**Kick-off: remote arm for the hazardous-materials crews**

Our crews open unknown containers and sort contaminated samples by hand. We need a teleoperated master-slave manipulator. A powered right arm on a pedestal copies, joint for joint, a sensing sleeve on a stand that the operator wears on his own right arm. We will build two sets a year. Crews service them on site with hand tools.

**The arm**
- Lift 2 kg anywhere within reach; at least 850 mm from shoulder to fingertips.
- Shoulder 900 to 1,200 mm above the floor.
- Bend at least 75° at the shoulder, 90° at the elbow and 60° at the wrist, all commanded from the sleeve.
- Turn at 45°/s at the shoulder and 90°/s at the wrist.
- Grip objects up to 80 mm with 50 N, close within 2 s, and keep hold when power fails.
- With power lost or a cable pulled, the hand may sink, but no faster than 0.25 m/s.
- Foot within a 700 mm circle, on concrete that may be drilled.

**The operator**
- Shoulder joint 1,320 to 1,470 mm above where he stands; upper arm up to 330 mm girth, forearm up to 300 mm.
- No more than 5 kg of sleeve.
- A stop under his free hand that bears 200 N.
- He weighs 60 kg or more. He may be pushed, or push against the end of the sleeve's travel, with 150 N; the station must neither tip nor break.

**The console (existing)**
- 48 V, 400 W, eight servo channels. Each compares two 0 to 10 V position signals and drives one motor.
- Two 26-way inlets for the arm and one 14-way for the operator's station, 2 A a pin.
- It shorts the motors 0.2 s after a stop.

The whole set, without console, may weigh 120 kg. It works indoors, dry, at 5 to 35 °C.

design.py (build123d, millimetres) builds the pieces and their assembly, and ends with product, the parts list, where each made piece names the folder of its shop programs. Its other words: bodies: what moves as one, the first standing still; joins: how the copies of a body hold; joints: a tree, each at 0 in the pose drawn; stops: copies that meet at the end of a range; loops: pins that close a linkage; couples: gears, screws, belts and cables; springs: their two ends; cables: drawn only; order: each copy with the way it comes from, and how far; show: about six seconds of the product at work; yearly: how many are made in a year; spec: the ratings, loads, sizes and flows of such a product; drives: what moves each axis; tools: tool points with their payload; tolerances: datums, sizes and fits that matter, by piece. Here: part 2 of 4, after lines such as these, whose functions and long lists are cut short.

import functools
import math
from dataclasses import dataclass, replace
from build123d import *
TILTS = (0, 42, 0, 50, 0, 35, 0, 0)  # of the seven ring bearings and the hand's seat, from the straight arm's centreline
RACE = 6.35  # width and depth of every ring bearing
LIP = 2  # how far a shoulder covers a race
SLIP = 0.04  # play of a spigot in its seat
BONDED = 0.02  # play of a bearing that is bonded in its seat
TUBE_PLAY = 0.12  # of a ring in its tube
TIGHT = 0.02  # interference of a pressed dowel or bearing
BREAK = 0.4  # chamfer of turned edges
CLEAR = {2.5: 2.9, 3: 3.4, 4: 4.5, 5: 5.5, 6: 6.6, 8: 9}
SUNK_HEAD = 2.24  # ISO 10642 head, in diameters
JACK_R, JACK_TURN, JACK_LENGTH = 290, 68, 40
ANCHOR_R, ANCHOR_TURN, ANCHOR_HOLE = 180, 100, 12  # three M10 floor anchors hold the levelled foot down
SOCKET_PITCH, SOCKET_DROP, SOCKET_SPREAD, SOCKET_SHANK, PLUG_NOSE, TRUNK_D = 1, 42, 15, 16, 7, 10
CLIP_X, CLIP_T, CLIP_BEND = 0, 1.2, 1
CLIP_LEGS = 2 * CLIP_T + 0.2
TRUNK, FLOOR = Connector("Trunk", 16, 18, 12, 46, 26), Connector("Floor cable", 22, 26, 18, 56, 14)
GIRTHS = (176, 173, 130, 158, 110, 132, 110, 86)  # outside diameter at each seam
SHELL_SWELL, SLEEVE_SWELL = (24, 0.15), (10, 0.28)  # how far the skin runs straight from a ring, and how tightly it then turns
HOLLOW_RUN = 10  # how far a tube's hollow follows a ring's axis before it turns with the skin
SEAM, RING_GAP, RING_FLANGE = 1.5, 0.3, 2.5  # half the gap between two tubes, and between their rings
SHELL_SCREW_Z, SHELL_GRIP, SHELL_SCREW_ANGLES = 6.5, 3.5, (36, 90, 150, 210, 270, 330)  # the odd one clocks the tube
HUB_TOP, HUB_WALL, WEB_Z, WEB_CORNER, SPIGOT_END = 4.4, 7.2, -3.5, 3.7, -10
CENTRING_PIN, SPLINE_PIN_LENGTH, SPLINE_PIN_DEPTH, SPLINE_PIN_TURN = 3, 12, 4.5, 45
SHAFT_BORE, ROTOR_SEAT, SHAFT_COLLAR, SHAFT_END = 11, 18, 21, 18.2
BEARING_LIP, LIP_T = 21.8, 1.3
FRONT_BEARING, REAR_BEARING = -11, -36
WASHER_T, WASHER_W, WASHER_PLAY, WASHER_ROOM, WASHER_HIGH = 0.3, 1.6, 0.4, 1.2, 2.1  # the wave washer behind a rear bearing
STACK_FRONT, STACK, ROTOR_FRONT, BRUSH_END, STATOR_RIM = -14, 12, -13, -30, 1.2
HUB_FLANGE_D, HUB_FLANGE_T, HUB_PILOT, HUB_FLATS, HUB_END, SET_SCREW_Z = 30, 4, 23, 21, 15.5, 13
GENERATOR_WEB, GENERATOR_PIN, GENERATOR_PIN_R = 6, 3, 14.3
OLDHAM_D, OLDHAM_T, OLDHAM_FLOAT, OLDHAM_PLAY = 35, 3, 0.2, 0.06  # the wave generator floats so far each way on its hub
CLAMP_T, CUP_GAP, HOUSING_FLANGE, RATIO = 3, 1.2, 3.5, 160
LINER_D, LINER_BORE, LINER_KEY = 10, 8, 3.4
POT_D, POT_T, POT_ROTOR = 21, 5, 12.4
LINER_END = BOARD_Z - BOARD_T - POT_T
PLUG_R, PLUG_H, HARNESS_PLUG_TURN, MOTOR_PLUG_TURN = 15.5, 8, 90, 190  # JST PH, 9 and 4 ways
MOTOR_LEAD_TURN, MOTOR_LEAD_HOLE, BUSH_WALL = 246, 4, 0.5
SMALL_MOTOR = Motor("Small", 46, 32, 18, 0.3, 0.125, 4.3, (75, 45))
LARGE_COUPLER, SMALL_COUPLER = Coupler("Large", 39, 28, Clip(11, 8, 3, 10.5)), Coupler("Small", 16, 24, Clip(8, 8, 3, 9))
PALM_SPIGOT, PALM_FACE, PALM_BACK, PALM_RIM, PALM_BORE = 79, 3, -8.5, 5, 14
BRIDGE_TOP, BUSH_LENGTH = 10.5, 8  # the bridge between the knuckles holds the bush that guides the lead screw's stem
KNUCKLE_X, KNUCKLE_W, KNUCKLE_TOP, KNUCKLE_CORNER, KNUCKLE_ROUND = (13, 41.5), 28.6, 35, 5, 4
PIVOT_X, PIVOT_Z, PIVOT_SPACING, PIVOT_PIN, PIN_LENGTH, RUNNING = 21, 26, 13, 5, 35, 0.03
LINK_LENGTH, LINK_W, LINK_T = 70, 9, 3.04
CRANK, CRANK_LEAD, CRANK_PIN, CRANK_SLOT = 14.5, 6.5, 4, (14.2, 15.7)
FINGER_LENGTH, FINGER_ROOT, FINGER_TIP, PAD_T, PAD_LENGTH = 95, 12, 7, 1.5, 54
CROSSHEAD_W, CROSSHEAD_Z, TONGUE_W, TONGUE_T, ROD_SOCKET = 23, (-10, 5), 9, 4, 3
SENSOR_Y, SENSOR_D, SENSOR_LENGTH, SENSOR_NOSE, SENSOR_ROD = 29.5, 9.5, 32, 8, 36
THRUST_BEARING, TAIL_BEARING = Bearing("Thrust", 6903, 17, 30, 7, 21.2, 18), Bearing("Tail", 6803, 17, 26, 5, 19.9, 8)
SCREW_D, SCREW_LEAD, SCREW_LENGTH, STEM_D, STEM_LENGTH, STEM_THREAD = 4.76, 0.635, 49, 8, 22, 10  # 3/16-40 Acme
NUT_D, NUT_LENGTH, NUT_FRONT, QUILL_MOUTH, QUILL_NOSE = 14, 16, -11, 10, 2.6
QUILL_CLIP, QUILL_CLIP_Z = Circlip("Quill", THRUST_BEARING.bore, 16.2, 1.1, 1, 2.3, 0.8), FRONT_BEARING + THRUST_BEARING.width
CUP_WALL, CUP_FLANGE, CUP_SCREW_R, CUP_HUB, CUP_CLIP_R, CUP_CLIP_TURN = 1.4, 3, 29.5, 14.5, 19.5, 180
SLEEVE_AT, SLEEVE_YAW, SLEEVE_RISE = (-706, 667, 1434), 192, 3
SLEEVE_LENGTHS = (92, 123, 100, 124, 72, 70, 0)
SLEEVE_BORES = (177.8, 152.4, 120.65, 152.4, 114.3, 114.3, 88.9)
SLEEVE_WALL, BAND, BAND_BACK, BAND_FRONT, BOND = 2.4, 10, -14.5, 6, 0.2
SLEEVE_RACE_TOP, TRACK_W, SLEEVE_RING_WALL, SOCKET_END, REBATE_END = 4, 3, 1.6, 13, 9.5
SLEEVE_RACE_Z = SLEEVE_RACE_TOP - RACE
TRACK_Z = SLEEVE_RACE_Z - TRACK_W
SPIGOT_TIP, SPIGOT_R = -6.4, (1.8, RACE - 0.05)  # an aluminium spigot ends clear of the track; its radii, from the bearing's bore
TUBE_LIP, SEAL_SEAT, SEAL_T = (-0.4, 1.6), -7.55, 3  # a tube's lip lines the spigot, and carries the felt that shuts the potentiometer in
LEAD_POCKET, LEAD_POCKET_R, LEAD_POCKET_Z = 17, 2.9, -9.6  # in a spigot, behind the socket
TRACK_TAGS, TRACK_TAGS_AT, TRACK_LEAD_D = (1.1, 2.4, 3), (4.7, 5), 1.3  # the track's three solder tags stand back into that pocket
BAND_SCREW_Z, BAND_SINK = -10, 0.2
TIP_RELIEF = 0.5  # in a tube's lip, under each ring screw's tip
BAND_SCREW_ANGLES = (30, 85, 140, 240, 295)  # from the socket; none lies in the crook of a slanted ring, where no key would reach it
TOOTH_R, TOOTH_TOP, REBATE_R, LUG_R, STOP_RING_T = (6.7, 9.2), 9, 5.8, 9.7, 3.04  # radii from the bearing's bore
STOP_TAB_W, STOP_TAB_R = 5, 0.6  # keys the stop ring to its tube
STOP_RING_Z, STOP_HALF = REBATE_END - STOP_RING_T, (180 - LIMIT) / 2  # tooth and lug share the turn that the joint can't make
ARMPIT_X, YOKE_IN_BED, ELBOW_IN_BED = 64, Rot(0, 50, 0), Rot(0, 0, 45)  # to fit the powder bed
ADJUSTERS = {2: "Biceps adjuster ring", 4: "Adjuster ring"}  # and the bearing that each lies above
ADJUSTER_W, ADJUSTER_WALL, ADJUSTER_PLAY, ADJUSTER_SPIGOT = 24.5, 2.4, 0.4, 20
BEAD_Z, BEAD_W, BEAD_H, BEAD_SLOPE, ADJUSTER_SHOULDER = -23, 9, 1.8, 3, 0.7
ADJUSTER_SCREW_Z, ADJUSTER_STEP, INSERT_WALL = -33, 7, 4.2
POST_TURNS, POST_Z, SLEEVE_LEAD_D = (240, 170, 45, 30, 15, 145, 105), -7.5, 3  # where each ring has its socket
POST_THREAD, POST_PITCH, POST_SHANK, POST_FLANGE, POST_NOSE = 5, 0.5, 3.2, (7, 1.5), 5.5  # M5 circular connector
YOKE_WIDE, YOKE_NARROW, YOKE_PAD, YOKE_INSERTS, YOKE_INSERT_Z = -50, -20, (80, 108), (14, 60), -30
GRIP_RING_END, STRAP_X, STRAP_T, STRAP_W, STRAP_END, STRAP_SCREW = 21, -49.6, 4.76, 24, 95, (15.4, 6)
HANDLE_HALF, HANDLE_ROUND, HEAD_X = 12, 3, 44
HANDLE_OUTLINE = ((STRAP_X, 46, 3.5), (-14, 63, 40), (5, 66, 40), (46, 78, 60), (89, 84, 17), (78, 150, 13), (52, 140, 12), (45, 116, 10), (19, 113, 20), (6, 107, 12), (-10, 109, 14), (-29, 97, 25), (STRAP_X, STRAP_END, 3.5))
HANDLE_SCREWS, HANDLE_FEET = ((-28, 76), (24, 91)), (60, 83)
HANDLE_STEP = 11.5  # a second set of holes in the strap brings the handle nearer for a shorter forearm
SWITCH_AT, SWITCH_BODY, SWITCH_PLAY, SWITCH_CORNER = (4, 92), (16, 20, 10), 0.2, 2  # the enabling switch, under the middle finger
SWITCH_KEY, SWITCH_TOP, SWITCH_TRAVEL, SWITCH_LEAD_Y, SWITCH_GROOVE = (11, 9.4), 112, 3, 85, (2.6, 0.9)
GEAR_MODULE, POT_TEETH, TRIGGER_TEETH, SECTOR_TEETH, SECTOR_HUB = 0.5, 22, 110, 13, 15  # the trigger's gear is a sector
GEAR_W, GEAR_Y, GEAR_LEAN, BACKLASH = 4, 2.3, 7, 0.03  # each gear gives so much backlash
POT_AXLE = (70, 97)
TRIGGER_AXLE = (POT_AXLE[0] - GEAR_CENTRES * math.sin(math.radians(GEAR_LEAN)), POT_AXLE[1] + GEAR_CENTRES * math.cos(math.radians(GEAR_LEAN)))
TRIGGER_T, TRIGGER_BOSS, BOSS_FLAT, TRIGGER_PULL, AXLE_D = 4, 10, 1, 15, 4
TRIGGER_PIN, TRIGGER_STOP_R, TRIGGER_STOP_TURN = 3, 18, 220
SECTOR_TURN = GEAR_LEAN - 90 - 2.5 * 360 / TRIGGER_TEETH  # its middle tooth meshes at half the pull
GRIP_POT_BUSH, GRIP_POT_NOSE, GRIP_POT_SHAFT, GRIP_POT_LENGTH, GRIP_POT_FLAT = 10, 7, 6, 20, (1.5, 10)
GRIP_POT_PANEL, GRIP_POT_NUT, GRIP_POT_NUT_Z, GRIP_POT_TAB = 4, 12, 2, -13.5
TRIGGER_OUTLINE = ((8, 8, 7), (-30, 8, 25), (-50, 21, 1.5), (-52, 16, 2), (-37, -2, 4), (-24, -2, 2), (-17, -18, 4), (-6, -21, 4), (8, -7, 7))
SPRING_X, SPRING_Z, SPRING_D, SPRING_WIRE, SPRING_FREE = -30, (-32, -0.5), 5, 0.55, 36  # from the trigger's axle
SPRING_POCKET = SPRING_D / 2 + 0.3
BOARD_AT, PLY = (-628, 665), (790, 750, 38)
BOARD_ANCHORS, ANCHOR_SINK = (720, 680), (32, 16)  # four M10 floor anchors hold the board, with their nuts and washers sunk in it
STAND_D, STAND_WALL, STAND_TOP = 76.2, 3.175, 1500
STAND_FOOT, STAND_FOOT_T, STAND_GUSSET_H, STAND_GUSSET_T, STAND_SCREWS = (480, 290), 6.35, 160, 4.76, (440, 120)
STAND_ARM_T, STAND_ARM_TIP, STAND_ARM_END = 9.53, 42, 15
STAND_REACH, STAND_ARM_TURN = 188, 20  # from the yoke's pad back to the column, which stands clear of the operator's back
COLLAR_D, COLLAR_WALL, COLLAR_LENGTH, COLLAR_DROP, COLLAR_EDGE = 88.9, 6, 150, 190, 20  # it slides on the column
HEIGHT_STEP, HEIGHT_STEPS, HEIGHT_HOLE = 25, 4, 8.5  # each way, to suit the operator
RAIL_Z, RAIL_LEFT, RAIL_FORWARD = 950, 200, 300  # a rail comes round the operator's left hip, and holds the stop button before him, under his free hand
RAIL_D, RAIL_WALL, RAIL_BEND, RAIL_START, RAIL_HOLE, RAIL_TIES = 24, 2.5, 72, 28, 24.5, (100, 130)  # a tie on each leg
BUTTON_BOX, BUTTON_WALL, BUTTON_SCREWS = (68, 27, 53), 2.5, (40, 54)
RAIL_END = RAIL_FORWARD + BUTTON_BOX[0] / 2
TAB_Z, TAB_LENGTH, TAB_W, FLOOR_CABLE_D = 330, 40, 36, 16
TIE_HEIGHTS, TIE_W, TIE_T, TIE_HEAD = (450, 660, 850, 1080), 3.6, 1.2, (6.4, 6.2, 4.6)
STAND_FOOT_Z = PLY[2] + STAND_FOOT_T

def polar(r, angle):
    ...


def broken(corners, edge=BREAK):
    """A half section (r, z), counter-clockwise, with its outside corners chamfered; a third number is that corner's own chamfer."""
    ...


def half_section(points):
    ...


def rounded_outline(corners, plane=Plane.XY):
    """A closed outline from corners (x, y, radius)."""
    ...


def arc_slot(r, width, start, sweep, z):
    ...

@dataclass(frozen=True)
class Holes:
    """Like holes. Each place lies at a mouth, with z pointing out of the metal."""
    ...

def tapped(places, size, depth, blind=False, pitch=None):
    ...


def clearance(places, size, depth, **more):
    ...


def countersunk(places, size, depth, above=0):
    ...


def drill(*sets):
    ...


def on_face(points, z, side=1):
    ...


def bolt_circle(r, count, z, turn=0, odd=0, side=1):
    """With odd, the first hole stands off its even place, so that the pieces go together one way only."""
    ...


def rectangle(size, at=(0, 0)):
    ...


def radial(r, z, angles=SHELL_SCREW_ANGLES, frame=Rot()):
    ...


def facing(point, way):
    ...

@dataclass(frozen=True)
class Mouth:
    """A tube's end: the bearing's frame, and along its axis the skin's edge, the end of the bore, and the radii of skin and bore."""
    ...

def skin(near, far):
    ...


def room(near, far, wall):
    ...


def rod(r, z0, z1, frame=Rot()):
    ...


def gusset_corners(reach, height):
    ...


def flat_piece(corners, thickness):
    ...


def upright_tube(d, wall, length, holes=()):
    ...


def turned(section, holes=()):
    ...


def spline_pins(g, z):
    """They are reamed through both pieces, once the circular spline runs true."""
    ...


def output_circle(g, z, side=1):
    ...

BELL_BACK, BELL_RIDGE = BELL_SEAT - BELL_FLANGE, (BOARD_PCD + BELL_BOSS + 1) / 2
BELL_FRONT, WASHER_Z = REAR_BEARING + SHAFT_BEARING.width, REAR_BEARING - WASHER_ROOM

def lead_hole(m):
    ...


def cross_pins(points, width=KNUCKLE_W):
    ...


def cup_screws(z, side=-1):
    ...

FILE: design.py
def palm_section(top=PALM_FACE):
    """The pull of the jaws draws the thrust bearing against the floor of its seat."""
    spigot, rim, b = (PALM_SPIGOT - TUBE_PLAY) / 2, PALM_SPIGOT / 2 - PALM_RIM, THRUST_BEARING
    floor, lip, roof = PALM_BACK + b.width, b.od / 2 - 1.5, BRIDGE_TOP - BUSH_LENGTH
    return broken([(b.seat, PALM_BACK), (rim, PALM_BACK), (rim, SPIGOT_END), (spigot, SPIGOT_END), (spigot, -SEAM), (GIRTHS[7] / 2, -SEAM), (GIRTHS[7] / 2, top, 0), (PALM_BORE / 2, top, BREAK * (top > PALM_FACE)),
                   (PALM_BORE / 2, roof, BREAK * (top > PALM_FACE)), (lip, roof), (lip, floor), (b.seat, floor)])


def palm_holes():
    pivots = cross_pins([(side * x, PIVOT_Z) for side in (1, -1) for x in (PIVOT_X, PIVOT_X + PIVOT_SPACING)])
    return [tapped(cup_screws(PALM_BACK), 3, 6, blind=True), tapped(on_face([(0, SENSOR_Y)], PALM_FACE), 6, PALM_FACE - PALM_BACK),
            Holes(pivots, PIVOT_PIN + RUNNING, KNUCKLE_W, reamed=True), tapped(radial(PALM_SPIGOT / 2, -SHELL_SCREW_Z), 3, 5.3, blind=True)]


def make_palm():
    middle, length = sum(KNUCKLE_X) / 2, KNUCKLE_X[1] - KNUCKLE_X[0]
    with BuildPart() as palm:
        revolve(half_section(palm_section()), Axis.Z)
        with BuildSketch(Plane.XY.offset(PALM_FACE)):
            RectangleRounded(2 * KNUCKLE_X[1], KNUCKLE_W, KNUCKLE_CORNER)
            Circle(PALM_BORE / 2, mode=Mode.SUBTRACT)
        extrude(amount=BRIDGE_TOP - PALM_FACE)
        with BuildSketch(Plane.XY.offset(BRIDGE_TOP)):
            with Locations((middle, 0), (-middle, 0)):
                RectangleRounded(length, KNUCKLE_W, KNUCKLE_CORNER)
        extrude(amount=KNUCKLE_TOP - BRIDGE_TOP)
        fillet(palm.edges().group_by(Axis.Z)[-1], KNUCKLE_ROUND)
        drill(*palm_holes())
    return palm.part


def quill_section(groove=True):
    journal, seat, bore, front = THRUST_BEARING.journal, ROTOR_SEAT / 2, (NUT_D + SLIP) / 2, QUILL_CLIP_Z + QUILL_NOSE
    return broken([(bore, REAR_BEARING, 0.3), (journal, REAR_BEARING, 0.3), (journal, BELL_FRONT), (seat, BELL_FRONT), (seat, ROTOR_FRONT), (SHAFT_COLLAR / 2, ROTOR_FRONT), (SHAFT_COLLAR / 2, FRONT_BEARING),
                   (journal, FRONT_BEARING), *QUILL_CLIP.notch(journal, QUILL_CLIP_Z) * groove, (journal, front), (QUILL_MOUTH / 2, front), (QUILL_MOUTH / 2, NUT_FRONT), (bore, NUT_FRONT)])


def make_gripper_quill():
    """The gripper motor's hollow shaft; the nut is bonded in it, against a shoulder. The thrust bearing lies between its collar and a circlip."""
    return turned(quill_section())


CUP_FLANGE_Z = FRONT_BEARING - CUP_FLANGE


def motor_cup_section():
    bore, flange, back, b = SMALL_MOTOR.d / 2, PALM_SPIGOT / 2 - PALM_RIM - SLIP / 4, STACK_FRONT - STACK, TAIL_BEARING
    return broken([(b.washer_bore / 2, WASHER_Z - LIP_T), (CUP_HUB, WASHER_Z - LIP_T), (CUP_HUB, BELL_BACK), (bore + CUP_WALL, BELL_BACK), (bore + CUP_WALL, CUP_FLANGE_Z), (flange, CUP_FLANGE_Z),
                   (flange, FRONT_BEARING), (bore, FRONT_BEARING), (bore, back), (bore - 1, back), (bore - 1, BELL_FRONT), (b.seat, BELL_FRONT), (b.seat, WASHER_Z), (b.washer_bore / 2, WASHER_Z)])


def cup_clip_screw():
    return Rot(0, 0, CUP_CLIP_TURN) * on_face([(CUP_CLIP_R, 0)], BELL_BACK, -1)[0]


def motor_cup_holes():
    return [clearance(cup_screws(CUP_FLANGE_Z), 3, CUP_FLANGE), lead_hole(SMALL_MOTOR), tapped((cup_clip_screw(),), SMALL_COUPLER.clip.thread, BELL_FRONT - BELL_BACK)]


def sensor_notch():
    with BuildSketch(Plane.XY.offset(CUP_FLANGE_Z)) as notch:
        SlotCenterPoint((0, SENSOR_Y + SENSOR_D / 2), (0, SENSOR_Y), SENSOR_D + 0.5)
    return notch.sketch


def make_gripper_motor_cup():
    with BuildPart() as cup:
        revolve(half_section(motor_cup_section()), Axis.Z)
        extrude(sensor_notch(), amount=CUP_FLANGE, dir=(0, 0, 1), mode=Mode.SUBTRACT)
        drill(*motor_cup_holes())
    return cup.part


def link_holes():
    return [Holes(on_face([(0, 0), (0, LINK_LENGTH)], LINK_T), PIVOT_PIN - TIGHT, LINK_T, reamed=True)]


def make_follower_link():
    with BuildPart() as link:
        with BuildSketch():
            SlotCenterPoint((0, LINK_LENGTH / 2), (0, LINK_LENGTH), LINK_W)
        extrude(amount=LINK_T)
        drill(*link_holes())
    return link.part


def make_crank_link():
    """A bell crank: the crosshead's pin runs in the slot of its short arm."""
    start, end = (polar(r, 180 + CRANK_LEAD) for r in CRANK_SLOT)
    with BuildPart() as link:
        with BuildSketch() as outline:
            SlotCenterPoint((0, LINK_LENGTH / 2), (0, LINK_LENGTH), LINK_W)
            SlotCenterPoint(Vector(end) / 2, end, LINK_W)
            fillet(outline.vertices().sort_by_distance((-LINK_W / 2, LINK_W / 2, 0))[0], 4)
            SlotCenterPoint((Vector(start) + Vector(end)) / 2, end, CRANK_PIN + 2 * RUNNING, mode=Mode.SUBTRACT)
        extrude(amount=LINK_T)
        drill(*link_holes())
    return link.part


def finger_holes():
    return [Holes(on_face([(0, 0), (PIVOT_SPACING, 0)], KNUCKLE_W), PIVOT_PIN + RUNNING, KNUCKLE_W, reamed=True)]


def make_finger():
    """Drawn on its side: y runs to the tip, and the gripping face looks toward -x."""
    face, back = -LINK_W / 2, PIVOT_SPACING + 5.5
    outline = [(face, -5.5, 4), (back, -5.5, 5), (back, 7, 5), (face + FINGER_ROOT, 24, 20), (face + FINGER_TIP, FINGER_LENGTH, 4), (face, FINGER_LENGTH, 1)]
    with BuildPart() as finger:
        extrude(rounded_outline(outline), amount=KNUCKLE_W)
        drill(*finger_holes())
    return finger.part


def make_finger_pad():
    with BuildPart() as pad:
        with BuildSketch():
            RectangleRounded(KNUCKLE_W - 2, PAD_LENGTH, 2)
        extrude(amount=PAD_T)
    return pad.part


def crosshead_holes():
    low, high = CROSSHEAD_Z
    return [clearance(on_face([(0, 0)], low, -1), 4, high - low, counter=(STEM_D, ROD_SOCKET)), tapped(on_face([(0, SENSOR_Y)], low + TONGUE_T), 3, TONGUE_T),
            Holes(cross_pins([(side * (PIVOT_X - CRANK), 0) for side in (1, -1)]), CRANK_PIN - TIGHT, KNUCKLE_W, reamed=True)]


def make_crosshead():
    """From the level of its pins; the tongue carries the potentiometer's rod."""
    low, high = CROSSHEAD_Z
    with BuildPart() as head:
        with BuildSketch(Plane.XY.offset(low)) as base:
            RectangleRounded(CROSSHEAD_W, KNUCKLE_W, 2)
            SlotCenterPoint((0, SENSOR_Y / 2), (0, SENSOR_Y), TONGUE_W)
            fillet([base.vertices().sort_by_distance((side * TONGUE_W / 2, KNUCKLE_W / 2, 0))[0] for side in (1, -1)], 4)
        extrude(amount=TONGUE_T)
        with BuildSketch(Plane.XY.offset(low)):
            RectangleRounded(CROSSHEAD_W, KNUCKLE_W, 2)
        extrude(amount=high - low)
        drill(*crosshead_holes())
    return head.part


# ================================================================ sleeve
def sleeve_outer_section(bore, rim=False):
    """rim: with the ridge that the stop tooth is milled from."""
    r, seat = bore / 2, bore / 2 + RACE + BONDED / 2
    section = [(seat, BAND_BACK), (r + BAND, BAND_BACK), (r + BAND, BAND_FRONT, BREAK), (seat - LIP, BAND_FRONT), (seat - LIP, SLEEVE_RACE_TOP), (seat, SLEEVE_RACE_TOP)]
    ridge = [(r + TOOTH_R[1], BAND_FRONT), (r + TOOTH_R[1], TOOTH_TOP, 0), (r + TOOTH_R[0], TOOTH_TOP, 0), (r + TOOTH_R[0], BAND_FRONT)]
    return broken(section[:3] + ridge * rim + section[3:])


def sector(inside, outside, z, turn):
    """The plan of a stop tooth or lug."""
    with BuildSketch(Plane.XY.offset(z)) as plan:
        Polygon((0, 0), polar(2 * outside, -STOP_HALF), polar(2 * outside, STOP_HALF), align=None, rotation=turn)
        Circle(outside, mode=Mode.INTERSECT)
        Circle(inside, mode=Mode.SUBTRACT)
    return plan.sketch


def sunk_in_ring(places, wall):
    return clearance(places, 3, wall, sink=3 * SUNK_HEAD + 2 * BAND_SINK)


def band_screws(r):
    """Their uneven spacing clocks the ring."""
    return radial(r, BAND_SCREW_Z, BAND_SCREW_ANGLES)


def sleeve_outer_holes(bore):
    return [tapped(radial(bore / 2 + BAND, POST_Z, (0,)), POST_THREAD, BAND - RACE, pitch=POST_PITCH), sunk_in_ring(band_screws(bore / 2 + BAND), BAND - RACE)]


def lead_pocket(bore):
    with BuildSketch(Plane.XY.offset(LEAD_POCKET_Z)) as pocket:
        with Locations((bore / 2 + LEAD_POCKET_R, 0)):
            RectangleRounded(RACE, LEAD_POCKET, 1.7, align=(Align.MIN, Align.CENTER))
    return pocket.sketch


def with_lead_pocket(section, bore, holes):
    with BuildPart() as piece:
        revolve(half_section(section), Axis.Z)
        extrude(lead_pocket(bore), amount=SPIGOT_TIP - LEAD_POCKET_Z, dir=(0, 0, 1), mode=Mode.SUBTRACT)
        drill(*holes)
    return piece.part


def spigot_section(bore):
    return ring(*(bore / 2 + r for r in SPIGOT_R), BAND_BACK, SPIGOT_TIP, 0.3)


def spigot_holes(bore, inside=SPIGOT_R[0]):
    return [tapped(band_screws(bore / 2 + SPIGOT_R[1]), 3, SPIGOT_R[1] - inside)]


def spigot_ring(bore):
    """It is bonded over a tube's lip and to its end face, so that the next outer ring is screwed to metal."""
    return with_lead_pocket(spigot_section(bore), bore, spigot_holes(bore))


def sleeve_outer_ring(bore):
    """The stop tooth stands opposite the socket. Five screws hold it on the spigot before it, so that it comes off with its bearing and potentiometer."""
    with BuildPart() as band:
        revolve(half_section(sleeve_outer_section(bore)), Axis.Z)
        extrude(sector(*(bore / 2 + r for r in TOOTH_R), BAND_FRONT, 180), amount=TOOTH_TOP - BAND_FRONT)
        drill(*sleeve_outer_holes(bore))
    return band.part


def stop_ring(bore):
    """It is keyed and bonded to a tube's end; its lug meets the tooth at each end of the range."""
    r = bore / 2
    with BuildPart() as stop:
        with BuildSketch():
            Circle(r + REBATE_R)
            add(sector(r, r + LUG_R, 0, 0))
            Circle(r + LIP + BOND, mode=Mode.SUBTRACT)
            with Locations((r + STOP_TAB_R, 0)):
                Rectangle(LIP, STOP_TAB_W, align=(Align.MIN, Align.CENTER))
        extrude(amount=STOP_RING_T)
    return stop.part


def sleeve_inner_section(bore):
    """The felt seal runs on its back."""
    r, seat, back = bore / 2, (bore - BONDED) / 2, TRACK_Z + 0.4
    return broken([(r - SLEEVE_RING_WALL, back, 1), (r + SLEEVE_RING_WALL, back), (r + SLEEVE_RING_WALL, SLEEVE_RACE_Z), (seat, SLEEVE_RACE_Z), (seat, SOCKET_END), (r - SLEEVE_RING_WALL, SOCKET_END)])


def sleeve_inner_ring(bore):
    return turned(sleeve_inner_section(bore))


ADJUSTER_BACK = BAND_BACK - ADJUSTER_W
ADJUSTER_ANGLES = (30, 150, 270)


def adjuster_radii(k):
    """Its outside, and that of the spigot which slides in it."""
    outside = SLEEVE_BORES[k] / 2 + SPIGOT_R[1]
    return outside, outside - ADJUSTER_WALL - ADJUSTER_PLAY / 2


def adjuster_section(k):
    outside, rib, rebate, half = adjuster_radii(k)[0], SLEEVE_BORES[k] / 2 + TUBE_LIP[0], SLEEVE_BORES[k] / 2 + SPIGOT_R[0], BEAD_W / 2
    shoulder = outside + ADJUSTER_SHOULDER
    bead = [(outside, BEAD_Z - half), (outside + BEAD_H, BEAD_Z - half + BEAD_SLOPE), (outside + BEAD_H, BEAD_Z + half - BEAD_SLOPE), (shoulder, BEAD_Z + half)]
    return broken([(outside - ADJUSTER_WALL, ADJUSTER_BACK), (outside, ADJUSTER_BACK), *bead, (shoulder, BAND_BACK), (outside, BAND_BACK), (outside, SPIGOT_TIP),
                   (rebate, SPIGOT_TIP), (rebate, SEAL_SEAT), (rib, SEAL_SEAT, 0.2), (rib, BAND_BACK - 1, 2), (outside - ADJUSTER_WALL, BAND_BACK - 1)])


def adjuster_holes(k):
    return [sunk_in_ring(radial(adjuster_radii(k)[0], ADJUSTER_SCREW_Z, ADJUSTER_ANGLES), ADJUSTER_WALL), *spigot_holes(SLEEVE_BORES[k], TUBE_LIP[0])]


def adjuster_inserts(k, frame):
    return tuple(place for row in (0, ADJUSTER_STEP) for place in radial(adjuster_radii(k)[1], ADJUSTER_SCREW_Z + row, ADJUSTER_ANGLES, frame * Rot(0, 0, POST_TURNS[k])))


def adjuster(k):
    """The tube above slides in it to suit the operator's arm; three screws go into either of its two rows of inserts."""
    return with_lead_pocket(adjuster_section(k), SLEEVE_BORES[k], adjuster_holes(k))


def sleeve_mouths(k):
    """Tube k runs from bearing k to bearing k + 1: a socket at its first end, and at the other a lip for the spigot ring, or a spigot for the adjuster."""
    r, next_r = SLEEVE_BORES[k] / 2, SLEEVE_BORES[k + 1] / 2
    adjuster_r, spigot = adjuster_radii(k + 1)
    edge, outside, bore = (ADJUSTER_BACK, adjuster_r, spigot - INSERT_WALL) if k + 1 in ADJUSTERS else (BAND_BACK, next_r + BAND, next_r + TUBE_LIP[0])
    near_run, far_run = (0 if n in ADJUSTERS else HOLLOW_RUN for n in (k, k + 1))  # at the biceps and forearm rings the hollow turns at once, so that the steep crooks keep their wall
    near = Mouth(Rot(0, TILTS[k], 0), REBATE_END, SOCKET_END + 0.5, r + BAND, r + BOND, -0.8, SLEEVE_SWELL, run=near_run)
    far = Mouth(Pos(0, 0, SLEEVE_LENGTHS[k]) * Rot(0, TILTS[k + 1], 0), edge, edge - (3 if k else 8), outside, bore, -0.8, SLEEVE_SWELL, run=far_run)
    return near, far


def tip_reliefs(k, frame):
    """In the lip before bearing k, so that the ring screws don't bottom on it."""
    with BuildPart() as reliefs:
        with Locations(*(frame * Rot(0, 0, POST_TURNS[k]) * place for place in band_screws(SLEEVE_BORES[k] / 2 + TUBE_LIP[1]))):
            Cylinder(CLEAR[3] / 2, 2 * TIP_RELIEF)
    return reliefs.part


def sleeve_tube(k):
    near, far = sleeve_mouths(k)
    wall, tip = (INSERT_WALL, ADJUSTER_BACK + ADJUSTER_SPIGOT) if k + 1 in ADJUSTERS else (TUBE_LIP[1] - TUBE_LIP[0], SEAL_SEAT)
    with BuildPart() as tube:
        add(skin(near, far))
        add(rod(SLEEVE_BORES[k] / 2 + LIP, SLEEVE_RACE_TOP, REBATE_END, near.frame))
        add(rod(far.bore + wall, far.edge, tip, far.frame))
        add([near.seat(), far.seat(tip)], mode=Mode.SUBTRACT)
        add(room(near, far, SLEEVE_WALL), mode=Mode.SUBTRACT)
        with Locations(near.frame * Rot(0, 0, POST_TURNS[k]) * Pos(SLEEVE_BORES[k] / 2, 0, REBATE_END)):  # the notch for the stop ring's tab
            Box(2 * LIP + 1, STOP_TAB_W + BOND, REBATE_END, align=(Align.CENTER, Align.CENTER, Align.MAX), mode=Mode.SUBTRACT)
        if k + 1 in ADJUSTERS:
            drill(Holes(adjuster_inserts(k + 1, far.frame), 4, INSERT_WALL))
        else:
            add(tip_reliefs(k + 1, far.frame), mode=Mode.SUBTRACT)
    return tube.part


def shoulder_tube_part(keep):
    """The whole tube is too large for the powder bed, so it is parted under the arm"""
    with BuildPart() as part:
        add(sleeve_tube(0))
        split(bisect_by=Plane.YZ.offset(ARMPIT_X), keep=keep)
    return part.part


def laid_in_bed(shape, turn):
    """A ring that is wider than the powder bed is drawn along the bed's diagonal."""
    with BuildPart() as laid:
        add(turn * shape)
    return laid.part


STAND_SEAT = Pos(YOKE_INSERT_Z, -YOKE_PAD[1]) * Rot(0, 0, STAND_ARM_TURN) * Rot(90, 0, 0)  # the upright face between yoke and stand arm, from the middle of the first bearing
YOKE_SEAT = Rot(0, SLEEVE_RISE - 90, 0) * STAND_SEAT  # the same, in the yoke's own frame


def yoke_inserts():
    return tuple(YOKE_SEAT * place for place in on_face(rectangle(YOKE_INSERTS), 0))


def make_shoulder_yoke():
    """The fixed collar of the first bearing: wide over the shoulder, narrow under the arm, with a pad at the back for the stand."""
    r, (bore, lip) = SLEEVE_BORES[0] / 2 + BAND, (SLEEVE_BORES[0] / 2 + r for r in TUBE_LIP)
    with BuildPart() as yoke:
        add(rod(r, YOKE_WIDE, BAND_BACK))
        with BuildSketch(Plane.XZ):
            Polygon((-r / 3, YOKE_WIDE), (r + 1, YOKE_WIDE), (r + 1, YOKE_NARROW), align=None)
        extrude(amount=r + 1, both=True, mode=Mode.SUBTRACT)
        with BuildSketch(Plane.XY.offset(YOKE_WIDE)):
            with Locations((0, -YOKE_PAD[1])):
                Rectangle(YOKE_PAD[0], 54)
        extrude(amount=BAND_BACK - YOKE_WIDE)
        split(bisect_by=Plane(YOKE_SEAT), keep=Keep.BOTTOM)
        add(rod(lip, BAND_BACK, SEAL_SEAT))
        add(rod(bore, YOKE_WIDE, SEAL_SEAT), mode=Mode.SUBTRACT)
        add(tip_reliefs(0, Rot()), mode=Mode.SUBTRACT)
        drill(Holes(yoke_inserts(), 7, 13, blind=True))
    return laid_in_bed(yoke.part, YOKE_IN_BED)


# ================================================================ pistol grip
def strap_screws(x):
    return tuple(facing((x, side * STRAP_SCREW[1], STRAP_SCREW[0]), (-1, 0, 0)) for side in (1, -1))

def grip_ring_section(rebate=True):
    """It goes over the last inner ring and clamps its race; the stop tooth runs in the rebate."""
    r = SLEEVE_BORES[6] / 2
    step = [(r + REBATE_R, STOP_RING_Z, 0), (r + REBATE_R, REBATE_END), (r + BAND, REBATE_END, 0)] if rebate else [(r + BAND, STOP_RING_Z, 0)]
    return broken([(r + SLIP, SLEEVE_RACE_TOP), (r + LIP, SLEEVE_RACE_TOP), (r + LIP, STOP_RING_Z), *step, (r + BAND, GRIP_RING_END), (r + SLIP, GRIP_RING_END)], 0.3)


def grip_ring_holes():
    return [tapped(strap_screws(STRAP_X), 4, -STRAP_X - SLEEVE_BORES[6] / 2 + 0.6)]


def make_grip_ring():
    with BuildPart() as ring:
        revolve(half_section(grip_ring_section()), Axis.Z)
        extrude(sector(SLEEVE_BORES[6] / 2 + LIP + 1, SLEEVE_BORES[6] / 2 + LUG_R, STOP_RING_Z, POST_TURNS[6]), amount=STOP_RING_T)
        with Locations((STRAP_X, 0, REBATE_END)):  # the strap's seat
            Box(20, 60, 20, align=(Align.MAX, Align.CENTER, Align.MIN), mode=Mode.SUBTRACT)
        drill(*grip_ring_holes())
    return ring.part


STRAP_START = REBATE_END + 0.2


def strap_holes():
    ring = on_face([(STRAP_SCREW[0], side * STRAP_SCREW[1]) for side in (1, -1)], STRAP_T)
    handle = on_face([(z, side * HANDLE_HALF / 2) for z in HANDLE_FEET for side in (1, -1)], STRAP_T)
    nearer = tuple(Pos(-HANDLE_STEP, 0) * place for place in handle)
    return [countersunk(ring, 4, STRAP_T), countersunk(handle, 3, STRAP_T), countersunk(nearer, 3, STRAP_T)]


def make_strap():
    """Drawn flat: x runs forward."""
    with BuildPart() as strap:
        with BuildSketch():
            with Locations((STRAP_START, 0)):
                RectangleRounded(STRAP_END - STRAP_START, STRAP_W, 2, align=(Align.MIN, Align.CENTER))
        extrude(amount=STRAP_T)
        drill(*strap_holes())
    return strap.part


TRIGGER_STOP = tuple(a + b for a, b in zip(TRIGGER_AXLE, polar(TRIGGER_STOP_R, TRIGGER_STOP_TURN)))


def handle_cheek(side):
    """side 1: the half that is recessed for the gears; side -1 carries the pins and the potentiometer."""
    return (GEAR_Y + GEAR_W if side > 0 else TRIGGER_T / 2) + 0.3


def trigger_room():
    with BuildSketch() as room:
        with Locations((HEAD_X, 48)):
            Rectangle(60, 120, align=Align.MIN)
    return room.sketch


def spring_pocket():
    with BuildSketch() as pocket:
        with Locations((TRIGGER_AXLE[0] + SPRING_X, TRIGGER_AXLE[1] + SPRING_Z[0])):
            RectangleRounded(SPRING_D + 2.4, 40, 1.7, align=(Align.CENTER, Align.MIN))
    return pocket.sketch


SWITCH_DEPTH = (SWITCH_BODY[2] + SWITCH_PLAY) / 2


def switch_pocket():
    """The two halves shut the enabling switch in; its key stands out through the front."""
    with BuildSketch() as pocket:
        with Locations(SWITCH_AT):
            RectangleRounded(SWITCH_BODY[0] + SWITCH_PLAY, SWITCH_BODY[1] + SWITCH_PLAY, SWITCH_CORNER)
            RectangleRounded(SWITCH_KEY[0] + 3 * SWITCH_PLAY, SWITCH_TOP - SWITCH_AT[1] + 2, SWITCH_CORNER, align=(Align.CENTER, Align.MIN))
    return pocket.sketch


def switch_groove():
    with BuildSketch() as groove:
        SlotCenterPoint(((SWITCH_AT[0] + HEAD_X + 2) / 2, SWITCH_LEAD_Y), (HEAD_X + 2, SWITCH_LEAD_Y), SWITCH_GROOVE[0])
    return groove.sketch


def handle_holes(side):
    """The screws' holes come first and the strap's last; the second set, for the potentiometer's shaft, is cut from inside."""
    cheek, outside, play = handle_cheek(side), side * HANDLE_HALF, RUNNING if side > 0 else -TIGHT
    wall, axle = HANDLE_HALF - cheek, on_face([POT_AXLE], side * cheek, -side)

    def across(points):
        return on_face(points, outside, side)

    feet = tuple(facing((STRAP_X, y, side * HANDLE_HALF / 2), (-1, 0, 0)) for y in HANDLE_FEET)
    pins = [Holes(across([TRIGGER_AXLE]), AXLE_D + play, wall, reamed=True), Holes(across([TRIGGER_STOP]), TRIGGER_PIN + play, wall, reamed=True)]
    if side > 0:
        own = [tapped(across(HANDLE_SCREWS), 4, HANDLE_HALF), Holes(axle, GRIP_POT_SHAFT + 1, wall)]
    else:
        tab = across([(POT_AXLE[0] + GRIP_POT_TAB, POT_AXLE[1])])
        own = [countersunk(across(HANDLE_SCREWS), 4, HANDLE_HALF), Holes(axle, GRIP_POT_BUSH + 0.3, wall, counter=(19, wall - GRIP_POT_PANEL)), Holes(tab, 3, 1.8, blind=True)]
    return [*own, *pins, tapped(feet, 3, 7, blind=True)]


def handle_half(side):
    """Drawn on its side: y runs forward, and the parting face lies on z = 0."""
    with BuildPart() as half:
        extrude(rounded_outline(HANDLE_OUTLINE), amount=HANDLE_HALF, dir=(0, 0, side))
        fillet(half.edges().group_by(Axis.Z)[-1 if side > 0 else 0], HANDLE_ROUND)
        extrude(trigger_room(), amount=handle_cheek(side), dir=(0, 0, side), mode=Mode.SUBTRACT)
        extrude(spring_pocket(), amount=SPRING_POCKET, dir=(0, 0, side), mode=Mode.SUBTRACT)
        extrude(switch_pocket(), amount=SWITCH_DEPTH, dir=(0, 0, side), mode=Mode.SUBTRACT)
        extrude(switch_groove(), amount=SWITCH_GROOVE[1], dir=(0, 0, side), mode=Mode.SUBTRACT)
        drill(*handle_holes(side))
    return half.part


def trigger_holes():
    return [Holes(on_face([(0, 0)], GEAR_Y + GEAR_W), AXLE_D + RUNNING, GEAR_Y + GEAR_W + TRIGGER_T / 2, reamed=True)]


def make_trigger():
    """From its axle; the stop pin runs in the curved slot, and the gear is bonded on the flat of the boss."""
    with BuildPart() as trigger:
        extrude(rounded_outline(TRIGGER_OUTLINE), amount=TRIGGER_T / 2, both=True)
        with BuildSketch():
            Circle((TRIGGER_BOSS - 2 * SLIP) / 2)
            with Locations(Rot(0, 0, SECTOR_TURN) * Pos(TRIGGER_BOSS / 2 - SLIP, 0)):
                Rectangle(2 * BOSS_FLAT, TRIGGER_BOSS, mode=Mode.SUBTRACT)
        extrude(amount=GEAR_Y + GEAR_W)
        add(rod(TRIGGER_BOSS / 2 + 2, 0, GEAR_Y))
        slack = math.degrees(0.2 / TRIGGER_STOP_R)
        extrude(arc_slot(TRIGGER_STOP_R, TRIGGER_PIN + 0.4, TRIGGER_STOP_TURN - TRIGGER_PULL + slack, TRIGGER_PULL - 2 * slack, 0), amount=TRIGGER_T, both=True, mode=Mode.SUBTRACT)
        with BuildSketch():  # the spring's seat
            with Locations((SPRING_X, SPRING_Z[1])):
                RectangleRounded(SPRING_D + 2.4, 10, 1.7, align=(Align.CENTER, Align.MAX))
        extrude(amount=TRIGGER_T, both=True, mode=Mode.SUBTRACT)
        drill(*trigger_holes())
    return trigger.part


def gear_teeth(teeth):
    """The plan of a 20 degree involute gear, with a tooth on +x."""
    pitch = GEAR_MODULE * teeth / 2
    base, root, tip = pitch * math.cos(math.radians(20)), pitch - 1.25 * GEAR_MODULE, pitch + GEAR_MODULE

    def half_width(r):
        pressure = math.acos(min(1, base / r))
        return 90 / teeth - math.degrees(BACKLASH / 2 / pitch + math.tan(pressure) - pressure - math.tan(math.radians(20))) - 20

    with BuildSketch(mode=Mode.PRIVATE) as plan:
        with BuildLine():
            for k in range(teeth):
                rise, fall, following = ([polar(r, 360 * n / teeth + side * half_width(r)) for r in (root, pitch, tip)] for n, side in ((k, -1), (k, 1), (k + 1, -1)))
                ThreePointArc(*rise)
                Line(rise[2], fall[2])
                ThreePointArc(*fall[::-1])
                Line(fall[0], following[0])
        make_face()
    return plan.sketch


def d_bore(d, flat):
    """Its flat lies on +x."""
    with BuildSketch(mode=Mode.PRIVATE) as plan:
        Circle(d / 2)
        with Locations((d / 2, 0)):
            Rectangle(2 * flat, d, mode=Mode.SUBTRACT)
    return plan.sketch


def sector_blank():
    """The trigger's gear before its teeth are cut; each side ends in the middle of a gap."""
    tip, hub, half = GEAR_MODULE * (TRIGGER_TEETH / 2 + 1), SECTOR_HUB / 2, 180 * SECTOR_TEETH / TRIGGER_TEETH
    touch = half + math.degrees(math.acos(hub / tip))
    with BuildSketch(mode=Mode.PRIVATE) as plan:
        with BuildLine():
            rim, back = CenterArc((0, 0), tip, -half, 2 * half), CenterArc((0, 0), hub, touch, 360 - 2 * touch)
            Line(rim @ 1, back @ 0)
            Line(back @ 1, rim @ 0)
        make_face()
    return plan.sketch


def make_trigger_gear():
    """It turns the potentiometer five times as far as the trigger goes."""
    with BuildPart() as gear:
        with BuildSketch():
            add(gear_teeth(TRIGGER_TEETH))
            add(sector_blank(), mode=Mode.INTERSECT)
            add(d_bore(TRIGGER_BOSS, BOSS_FLAT), mode=Mode.SUBTRACT)
        extrude(amount=GEAR_W)
    return gear.part


def make_trigger_spring():
    return upright_tube(SPRING_D, SPRING_WIRE, SPRING_Z[1] - SPRING_Z[0])


# ================================================================ sleeve stand
SLEEVE_FRAME = Pos(*SLEEVE_AT[:2]) * Rot(0, 0, SLEEVE_YAW)
STAND_ARM = SLEEVE_FRAME * Pos(0, 0, SLEEVE_AT[2]) * STAND_SEAT
COLLAR = STAND_ARM * Pos(-STAND_REACH, -COLLAR_DROP, STAND_ARM_T / 2) * Rot(-90, 0, 0)  # at its lower end; x points along the arm
STAND_XY = tuple(COLLAR.position)[:2]
STAND_COLUMN = COLLAR * Pos(0, 0, STAND_FOOT_Z - COLLAR.position.Z)
RAIL = Pos(*STAND_XY, RAIL_Z) * Rot(0, 0, SLEEVE_YAW - 180)  # x points to the operator's left, and -y forward
STAND_DIAGONAL = math.degrees(math.atan2(STAND_FOOT[1], STAND_FOOT[0]))


def standing_board_holes():
    at = tuple(s - b for s, b in zip(STAND_XY, BOARD_AT))
    return [Holes(on_face(rectangle(STAND_SCREWS, at), PLY[2]), 4.2, 32, blind=True), Holes(on_face(rectangle(BOARD_ANCHORS), PLY[2]), ANCHOR_HOLE, PLY[2], counter=ANCHOR_SINK)]


def make_standing_board():
    with BuildPart() as board:
        with BuildSketch():
            RectangleRounded(PLY[0], PLY[1], 4)
        extrude(amount=PLY[2])
        drill(*standing_board_holes())
    return board.part


def stand_foot_holes():
    return [Holes(on_face(rectangle(STAND_SCREWS), STAND_FOOT_T), CLEAR[6], STAND_FOOT_T, sink=12)]


def make_stand_foot():
    with BuildPart() as foot:
        with BuildSketch():
            RectangleRounded(*STAND_FOOT, 5)
        extrude(amount=STAND_FOOT_T)
        drill(*stand_foot_holes())
    return foot.part


def make_stand_gusset():
    return flat_piece(gusset_corners(round(math.hypot(*STAND_FOOT) / 2 - STAND_D / 2) - 8, STAND_GUSSET_H), STAND_GUSSET_T)


def bolt_holes(d, wall, heights):
    return Holes(tuple(place for z in heights for place in radial(d / 2, z, (90, 270))), HEIGHT_HOLE, wall)


def stand_column_holes():
    middle = SLEEVE_AT[2] - COLLAR_DROP + COLLAR_LENGTH / 2 - STAND_FOOT_Z
    rail = Holes(radial(STAND_D / 2, (RAIL_HOLE - RAIL_D) / 2, (0,), STAND_COLUMN.inverse() * RAIL), RAIL_HOLE, 2 * STAND_WALL)  # the rail lies on its lower edge
    return [bolt_holes(STAND_D, STAND_WALL, [middle + k * HEIGHT_STEP for k in range(-HEIGHT_STEPS, HEIGHT_STEPS + 1)]), rail]


def make_stand_column():
    return upright_tube(STAND_D, STAND_WALL, STAND_TOP - STAND_FOOT_Z, stand_column_holes())


def stand_collar_holes():
    """A bolt across it takes the weight, and two set screws take the play."""
    set_screws = tuple(radial(COLLAR_D / 2, z, (180,))[0] for z in (COLLAR_EDGE, COLLAR_LENGTH - COLLAR_EDGE))
    return [bolt_holes(COLLAR_D, COLLAR_WALL, [COLLAR_LENGTH / 2]), tapped(set_screws, 8, COLLAR_WALL)]


def make_stand_collar():
    return upright_tube(COLLAR_D, COLLAR_WALL, COLLAR_LENGTH, stand_collar_holes())


def stand_arm_holes():
    return [clearance(on_face(rectangle(YOKE_INSERTS), STAND_ARM_T), 6, STAND_ARM_T)]


def make_stand_arm():
    """From the middle of the yoke's pad: x runs outward from the collar, and y up."""
    root, low, high = COLLAR_D / 2 - STAND_REACH, 8 - COLLAR_DROP, COLLAR_LENGTH - COLLAR_DROP - 8
    with BuildPart() as arm:
        extrude(rounded_outline([(root, low, 0), (STAND_ARM_END, -STAND_ARM_TIP, 10), (STAND_ARM_END, STAND_ARM_TIP, 6), (-STAND_ARM_END, STAND_ARM_TIP, 10), (root, high, 0)]), amount=STAND_ARM_T)
        drill(*stand_arm_holes())
    return arm.part


def make_button_rail():
    """From the column's axis. It is welded in a hole of the column."""
    with BuildPart() as rail:
        with BuildLine() as path:
            FilletPolyline((RAIL_START, 0), (RAIL_LEFT, 0), (RAIL_LEFT, -RAIL_END), radius=RAIL_BEND)
        with BuildSketch(Plane.YZ.offset(RAIL_START)):
            Circle(RAIL_D / 2)
            Circle(RAIL_D / 2 - RAIL_WALL, mode=Mode.SUBTRACT)
        sweep(path=path.line)
    return rail.part


def button_screws(z):
    return on_face(rectangle(BUTTON_SCREWS)[::3], z)


def button_plate_holes():
    return [tapped(button_screws(STAND_FOOT_T), 4, STAND_FOOT_T)]


def make_button_plate():
    with BuildPart() as plate:
        with BuildSketch():
            RectangleRounded(BUTTON_BOX[0], BUTTON_BOX[0], 5)
        extrude(amount=STAND_FOOT_T)
        drill(*button_plate_holes())
    return plate.part


TAB_HOLE = STAND_D / 2 + TAB_LENGTH - TAB_W / 2


def socket_tab_holes():
    return [tapped(on_face([(TAB_HOLE, 0)], STAND_FOOT_T), FLOOR.thread, STAND_FOOT_T, pitch=SOCKET_PITCH)]


def make_socket_tab():
    with BuildPart() as tab:
        with BuildSketch():
            SlotCenterPoint((TAB_HOLE / 2, 0), (TAB_HOLE, 0), TAB_W)
            Circle(STAND_D / 2, mode=Mode.SUBTRACT)
        extrude(amount=STAND_FOOT_T)
        drill(*socket_tab_holes())
    return tab.part


# ================================================================ bought parts
def ring(inside, outside, z0, z1, edge=BREAK):
    return broken([(inside, z0), (outside, z0), (outside, z1), (inside, z1)], edge)


def socket_screw(d, length, head="cap"):
    """ISO 4762 cap, ISO 10642 countersunk, ISO 7380 button or ISO 4026 set screw."""
    r, tip = d / 2, min(0.12 * d, 0.6)
    key = {2.5: 2, 3: 2.5, 4: 3, 5: 4, 6: 5, 8: 6}[d] * (1 if head == "cap" else 0.8 if head != "set" else 0.6)
    cap = {2.5: 4.5, 3: 5.5, 4: 7, 5: 8.5, 6: 10, 8: 13}[d] / 2
    crown = {"cap": [(r, 0), (cap, 0), (cap, 0.9 * d), (cap - 0.1 * d, d)], "sunk": [(r, r - SUNK_HEAD * r), (SUNK_HEAD * r, 0)],
             "button": [(r, 0), (0.93 * d, 0), (0.93 * d, 0.1 * d), (0.75 * d, 0.38 * d), (0.45 * d, 0.55 * d)], "set": [(r, 0)]}[head]
    top = crown[-1][1]
    with BuildPart() as screw:
        revolve(half_section([(0, -length), (r - tip, -length), (r, tip - length), *crown, (0, top)]), Axis.Z)
        with BuildSketch(Plane.XY.offset(top)):
            RegularPolygon(key / 2, 6, major_radius=False)
        extrude(amount=-0.45 * d, mode=Mode.SUBTRACT)
    return screw.part


def make_levelling_screw():
    with BuildPart() as bolt:
        revolve(half_section(ring(0, 5, -JACK_LENGTH, 0, 0.6)), Axis.Z)
        with BuildSketch():
            RegularPolygon(8, 6, major_radius=False)
        extrude(amount=6.4)
    return bolt.part


def make_lock_nut():
    with BuildPart() as nut:
        with BuildSketch():
            RegularPolygon(8, 6, major_radius=False)
            Circle(5, mode=Mode.SUBTRACT)
        extrude(amount=8.4)
    return nut.part


def make_height_nut():
    with BuildPart() as nut:
        with BuildSketch():
            RegularPolygon(6.5, 6, major_radius=False)
            Circle(4, mode=Mode.SUBTRACT)
        extrude(amount=6.8)
        revolve(half_section([(4, 6.8), (6.1, 6.8), (5.2, 9.2), (4, 9.2)]), Axis.Z)
    return nut.part


def make_wood_screw():
    with BuildPart() as screw:
        revolve(half_section([(0, -35), (0.2, -35), (3, -28), (3, -3), (6, 0), (0, 0)]), Axis.Z)
        Box(1.2, 6, 4, mode=Mode.SUBTRACT)
        Box(6, 1.2, 4, mode=Mode.SUBTRACT)
    return screw.part


def dowel(d, length):
    return turned(ring(0, d / 2, 0, length, min(0.3, d / 10)))


def race(bore, outer):
    """One ring of a sealed four-point thin-section bearing, with its ball groove."""
    r = bore / 2
    with BuildPart() as part:
        revolve(half_section(ring(r + RACE - 2.9, r + RACE, 0, RACE) if outer else ring(r, r + 2.9, 0, RACE)), Axis.Z)
        with Locations((0, 0, RACE / 2)):
            Torus(r + RACE / 2, RACE / 4, mode=Mode.SUBTRACT)
    return part.part


def ball_bearing(b, outer):
    return turned(ring(b.shoulder / 2 + 0.25, b.od / 2, 0, b.width, 0.3) if outer else ring(b.bore / 2, b.shoulder / 2, 0, b.width, 0.3))


def wave_washer(b):
    """Three waves, at their free height."""
    wave = (WASHER_HIGH - WASHER_T) / 2
    inside, outside = (Edge.make_spline([(*polar(r, a), wave + wave * math.cos(math.radians(3 * a))) for a in range(0, 360, 10)], periodic=True) for r in (b.washer_bore / 2, b.washer_bore / 2 + WASHER_W))
    with BuildPart() as washer:
        extrude(Face.make_surface_from_curves(inside, outside), amount=WASHER_T, dir=(0, 0, 1))
    return washer.part


def circlip(c):
    inner = c.groove / 2
    with BuildPart() as clip:
        with BuildSketch():
            with Locations((0, 0.2 * c.breadth)):
                Circle(inner + 0.8 * c.breadth)
            with Locations(*((side * 3.35, -math.sqrt((inner + 1.5) ** 2 - 3.35**2)) for side in (1, -1))):
                Circle(1.7)
                Circle(0.85, mode=Mode.SUBTRACT)
            Circle(inner, mode=Mode.SUBTRACT)
            Rectangle(3.3, 2 * inner, align=(Align.CENTER, Align.MAX), mode=Mode.SUBTRACT)
        extrude(amount=c.t)
    return clip.part


def circular_spline(g):  # the fine teeth are drawn smooth
    return turned(ring(0.501 * g.pitch_d, g.od / 2, 0, g.width, 0.6), [Holes(bolt_circle(g.pcd / 2, 12, g.width), g.thread + 0.5, g.width), Holes(spline_pins(g, g.width), CENTRING_PIN, g.width)])


def flexspline(g):
    r, t, boss, end = 0.4965 * g.pitch_d, 0.012 * g.pitch_d, g.boss / 2, g.cup_end
    floor = end - CUP_GAP
    section = [(r - 1.5 * t, 0), (r, 0), (r, g.width), (r - t / 2, g.width + t), (r - t / 2, floor - 3 * t), (r - 3.5 * t, floor), (boss, floor), (boss, end), (g.bore / 2, end),
               (g.bore / 2, end - g.boss_t), (boss, end - g.boss_t), (boss, floor - t), (r - 4 * t, floor - t), (r - 1.5 * t, floor - 3.5 * t)]
    return turned(section, [clearance(output_circle(g, end), g.boss_thread, g.boss_t)])


def wave_generator(g):
    """The oval plug, with its two driving pins, and its thin ball bearing are drawn as one round piece"""
    r, balls, top, recess, bore = 0.475 * g.pitch_d, 0.41 * g.pitch_d, g.width - 0.3, OLDHAM_D / 2 + 0.7, HUB_PILOT / 2 + OLDHAM_FLOAT
    section = [(bore, 0.5), (bore + 0.5, 0), (r, 0), (r, top), (balls + 1.5, top), (balls + 1.5, top - 2), (balls - 1.5, top - 2), (balls - 1.5, top), (recess, top), (recess, GENERATOR_WEB), (bore, GENERATOR_WEB)]
    with BuildPart() as plug:
        revolve(half_section(section), Axis.Z)
        with BuildSketch(Plane.XY.offset(GENERATOR_WEB)):
            with PolarLocations(GENERATOR_PIN_R, 2):
                Circle(GENERATOR_PIN / 2)
        extrude(amount=OLDHAM_T - 0.2)
    return plug.part


def stator(m):
    """The magnet ring, with the brush ring on its rear face."""
    r, gap, back = (m.d - SLIP) / 2, m.air_gap_d / 2, STACK_FRONT - STACK
    return turned(broken([(gap - 3, BRUSH_END), (r - 1.5, BRUSH_END), (r - 1.5, back), (r, back), (r, STACK_FRONT), (gap + 0.3, STACK_FRONT), (gap + 0.3, back - 1.6), (gap - 3, back - 1.6)]))


def armature(m):
    """The wound rotor, with its commutator at the rear."""
    bore, gap, back = (ROTOR_SEAT + SLIP) / 2, m.air_gap_d / 2, STACK_FRONT - STACK
    return turned(broken([(bore, BRUSH_END), (gap - 3.2, BRUSH_END), (gap - 3.2, back - 1), (gap - 1.5, back - 1), (gap - 1.5, back), (gap - 0.2, back), (gap - 0.2, STACK_FRONT),
                          (gap - 1.5, STACK_FRONT), (gap - 1.5, ROTOR_FRONT), (bore, ROTOR_FRONT)]))


def make_potentiometer_body():
    return turned(ring(POT_ROTOR / 2 + 0.05, POT_D / 2, LINER_END, LINER_END + POT_T))


def make_potentiometer_rotor():
    with BuildPart() as rotor:
        revolve(half_section(ring(LINER_D / 2 + 0.03, POT_ROTOR / 2, LINER_END, LINER_END + POT_T - 0.3, 0.2)), Axis.Z)
        with Locations((LINER_D / 2 - 0.2, 0, LINER_END + 2)):
            Box(1.2, LINER_KEY, 3)
    return rotor.part


def board_plug(ways):
    """A JST PH header with its keyed plug in it."""
    with BuildPart() as plug:
        Box(4.5, 2 * ways + 1.9, 6, align=(Align.CENTER, Align.CENTER, Align.MIN))
        Box(3.6, 2 * ways + 1, PLUG_H, align=(Align.CENTER, Align.CENTER, Align.MIN))
        with Locations((2.25, 0, 6)):
            Box(0.8, 2 * ways - 3, 8, mode=Mode.SUBTRACT)
    return plug.part


def panel_socket(c):
    r, nose = c.thread / 2, c.plug_thread / 2
    return turned(broken([(0, -SOCKET_SHANK), (r, -SOCKET_SHANK), (r, 0), (r + 2.5, 0), (r + 2.5, 2), (nose, 2), (nose, -PLUG_NOSE - 1), (0, -PLUG_NOSE - 1)]))


def cable_plug(c):
    """Coupling ring, shell, and the gland that grips the cable."""
    r, nose = c.plug_d / 2, c.plug_thread / 2
    return turned(broken([(0, -PLUG_NOSE), (nose, -PLUG_NOSE), (nose, 2), (r, 2), (r, 22), (r - 1, 22), (r - 1, 30), (r - 2.5, c.plug_length), (0, c.plug_length)]))


def p_clip(c):
    """What it grips runs along y, and the screw stands at +x."""
    r, bend, end = (c.d + CLIP_T) / 2, CLIP_BEND + CLIP_T / 2, c.reach + c.width / 2
    middle, upper = r + CLIP_T / 2, CLIP_LEGS - CLIP_T / 2
    fall = math.degrees(math.asin((middle - upper - bend) / (r + bend)))
    knee = polar(r + bend, fall)[0]
    with BuildPart() as clip:
        with BuildLine(Plane.XZ) as path:
            Line((end, CLIP_T / 2), (0, CLIP_T / 2))
            CenterArc((0, middle), r, -90, -270 - fall)
            CenterArc((knee, upper + bend), bend, 180 - fall, 90 + fall)
            Line((knee, upper), (end, upper))
        with BuildSketch(Plane((end, 0, CLIP_T / 2), (0, 1, 0), (-1, 0, 0))):
            Rectangle(c.width, CLIP_T)
        sweep(path=path.line)
        with Locations((c.reach, 0)):
            Cylinder(c.thread / 2 + 0.2, 4 * CLIP_LEGS, mode=Mode.SUBTRACT)
        fillet(clip.edges().filter_by(Axis.Z).group_by(Axis.X)[-1], 0.4 * c.width)
    return clip.part


def coupler(c):
    """The socket, which the clip grips, with the plug latched in its -z end; drawn as one piece"""
    r, end, seam = c.clip.d / 2, c.length / 2, -c.clip.width / 2 - 1
    return turned(broken([(0, -end), (r, -end, 0.8), (r, seam - 0.5), (r - 0.6, seam - 0.5), (r - 0.6, seam), (r, seam), (r, end, 0.8), (0, end)]))


def tied(d, lead_d):
    """Leads that lie side by side on a tube: how far from its axis, and at what angle from the middle."""
    r = (d + lead_d) / 2 + 0.1
    return r, math.degrees((lead_d / 2 + 0.1) / r)


STAND_LEAD_R, STAND_LEAD_TURN = tied(STAND_D, SLEEVE_LEAD_D)  # the loom and the stop button's lead


def cable_tie(d, lead_d, pair=True):
    """Drawn closed round a tube and one lead or a pair, which lie at +x."""
    r, spread = tied(d, lead_d)
    spread *= pair

    def loop(grow):
        large, small = d / 2 + grow, lead_d / 2 + 0.05 + grow
        turn = spread + math.degrees(math.acos((large - small) / r))
        with BuildSketch(mode=Mode.PRIVATE) as plan:
            with BuildLine():
                arcs = [CenterArc((0, 0), large, turn, 360 - 2 * turn)]
                arcs += [CenterArc(polar(r, -spread), small, -turn, turn), CenterArc(polar(r, spread), small, 0, turn)] if pair else [CenterArc((r, 0), small, -turn, 2 * turn)]
                for arc, following in zip(arcs, arcs[1:] + arcs[:1]):
                    Line(arc @ 1, following @ 0)
            make_face()
        return plan.sketch

    with BuildPart() as tie:
        extrude(loop(TIE_T), amount=TIE_W / 2, both=True)
        with Locations(Rot(0, 0, 60) * Pos(d / 2, 0) * Rot(0, 90, 0) * Rot(0, 0, 90)):
            Box(*TIE_HEAD, align=(Align.CENTER, Align.CENTER, Align.MIN))
        extrude(loop(0), amount=TIE_W, both=True, mode=Mode.SUBTRACT)
    return tie.part


def make_lead_nut():
    return turned(ring(SCREW_D / 2 + 0.02, NUT_D / 2, NUT_FRONT - NUT_LENGTH, NUT_FRONT, 0.3))


def make_lead_screw():
    """The plain stem takes the crosshead's side loads. The thread is drawn smooth"""
    r, stem = SCREW_D / 2, (STEM_D - RUNNING) / 2
    return turned(broken([(0, -SCREW_LENGTH), (r, -SCREW_LENGTH), (r, -STEM_LENGTH), (stem, -STEM_LENGTH), (stem, 0), (0, 0)]), [tapped(on_face([(0, 0)], 0), 4, STEM_THREAD, blind=True)])


SENSOR_BACK = PALM_BACK - SENSOR_LENGTH


def make_sensor_case():
    nose = PALM_BACK + SENSOR_NOSE
    return turned(broken([(0, SENSOR_BACK), (SENSOR_D / 2, SENSOR_BACK), (SENSOR_D / 2, PALM_BACK), (3, PALM_BACK), (3, nose), (1.55, nose), (1.55, SENSOR_BACK + 4), (0, SENSOR_BACK + 4)], 0.3))


def make_sensor_rod():
    return turned(ring(0, 1.5, -SENSOR_ROD, 0, 0.3))


def sleeve_track(bore):
    with BuildPart() as track:
        revolve(half_section(ring(bore / 2 + RACE - LIP, bore / 2 + RACE - SLIP, TRACK_Z, SLEEVE_RACE_Z, 0.2)), Axis.Z)
        with Locations((bore / 2 + TRACK_TAGS_AT[0], TRACK_TAGS_AT[1], TRACK_Z + 0.1)):
            Box(*TRACK_TAGS, align=(Align.CENTER, Align.MIN, Align.MAX))
    return track.part


def sleeve_wiper(bore):
    with BuildPart() as wiper:
        revolve(half_section(ring(bore / 2 + SLEEVE_RING_WALL + SLIP / 2, bore / 2 + RACE - LIP - 0.05, TRACK_Z + 0.5, SLEEVE_RACE_Z - 0.3, 0)), Axis.Z, 14)
    return wiper.part


def make_lead_bush():
    bore, r = MOTOR_LEAD_HOLE / 2 - BUSH_WALL, (MOTOR_LEAD_HOLE - SLIP) / 2
    return turned([(bore, BELL_BACK - 0.6), (r + 0.6, BELL_BACK - 0.6), (r + 0.6, BELL_BACK), (r, BELL_BACK), (r, BELL_FRONT), (bore, BELL_FRONT)])


def make_loom_socket():
    """Its three solder cups lie in the hollow at its back. It is screwed in with its leads on and free; they are then soldered to the track's tags, through the ring's open back."""
    r, (flange, seat) = POST_THREAD / 2, POST_FLANGE
    return turned(broken([(0, 0), (r - 0.9, 0), (r - 0.9, -POST_SHANK), (r, -POST_SHANK), (r, 0), (flange / 2, 0), (flange / 2, seat), (r, seat), (r, POST_NOSE), (0, POST_NOSE)], 0.2))
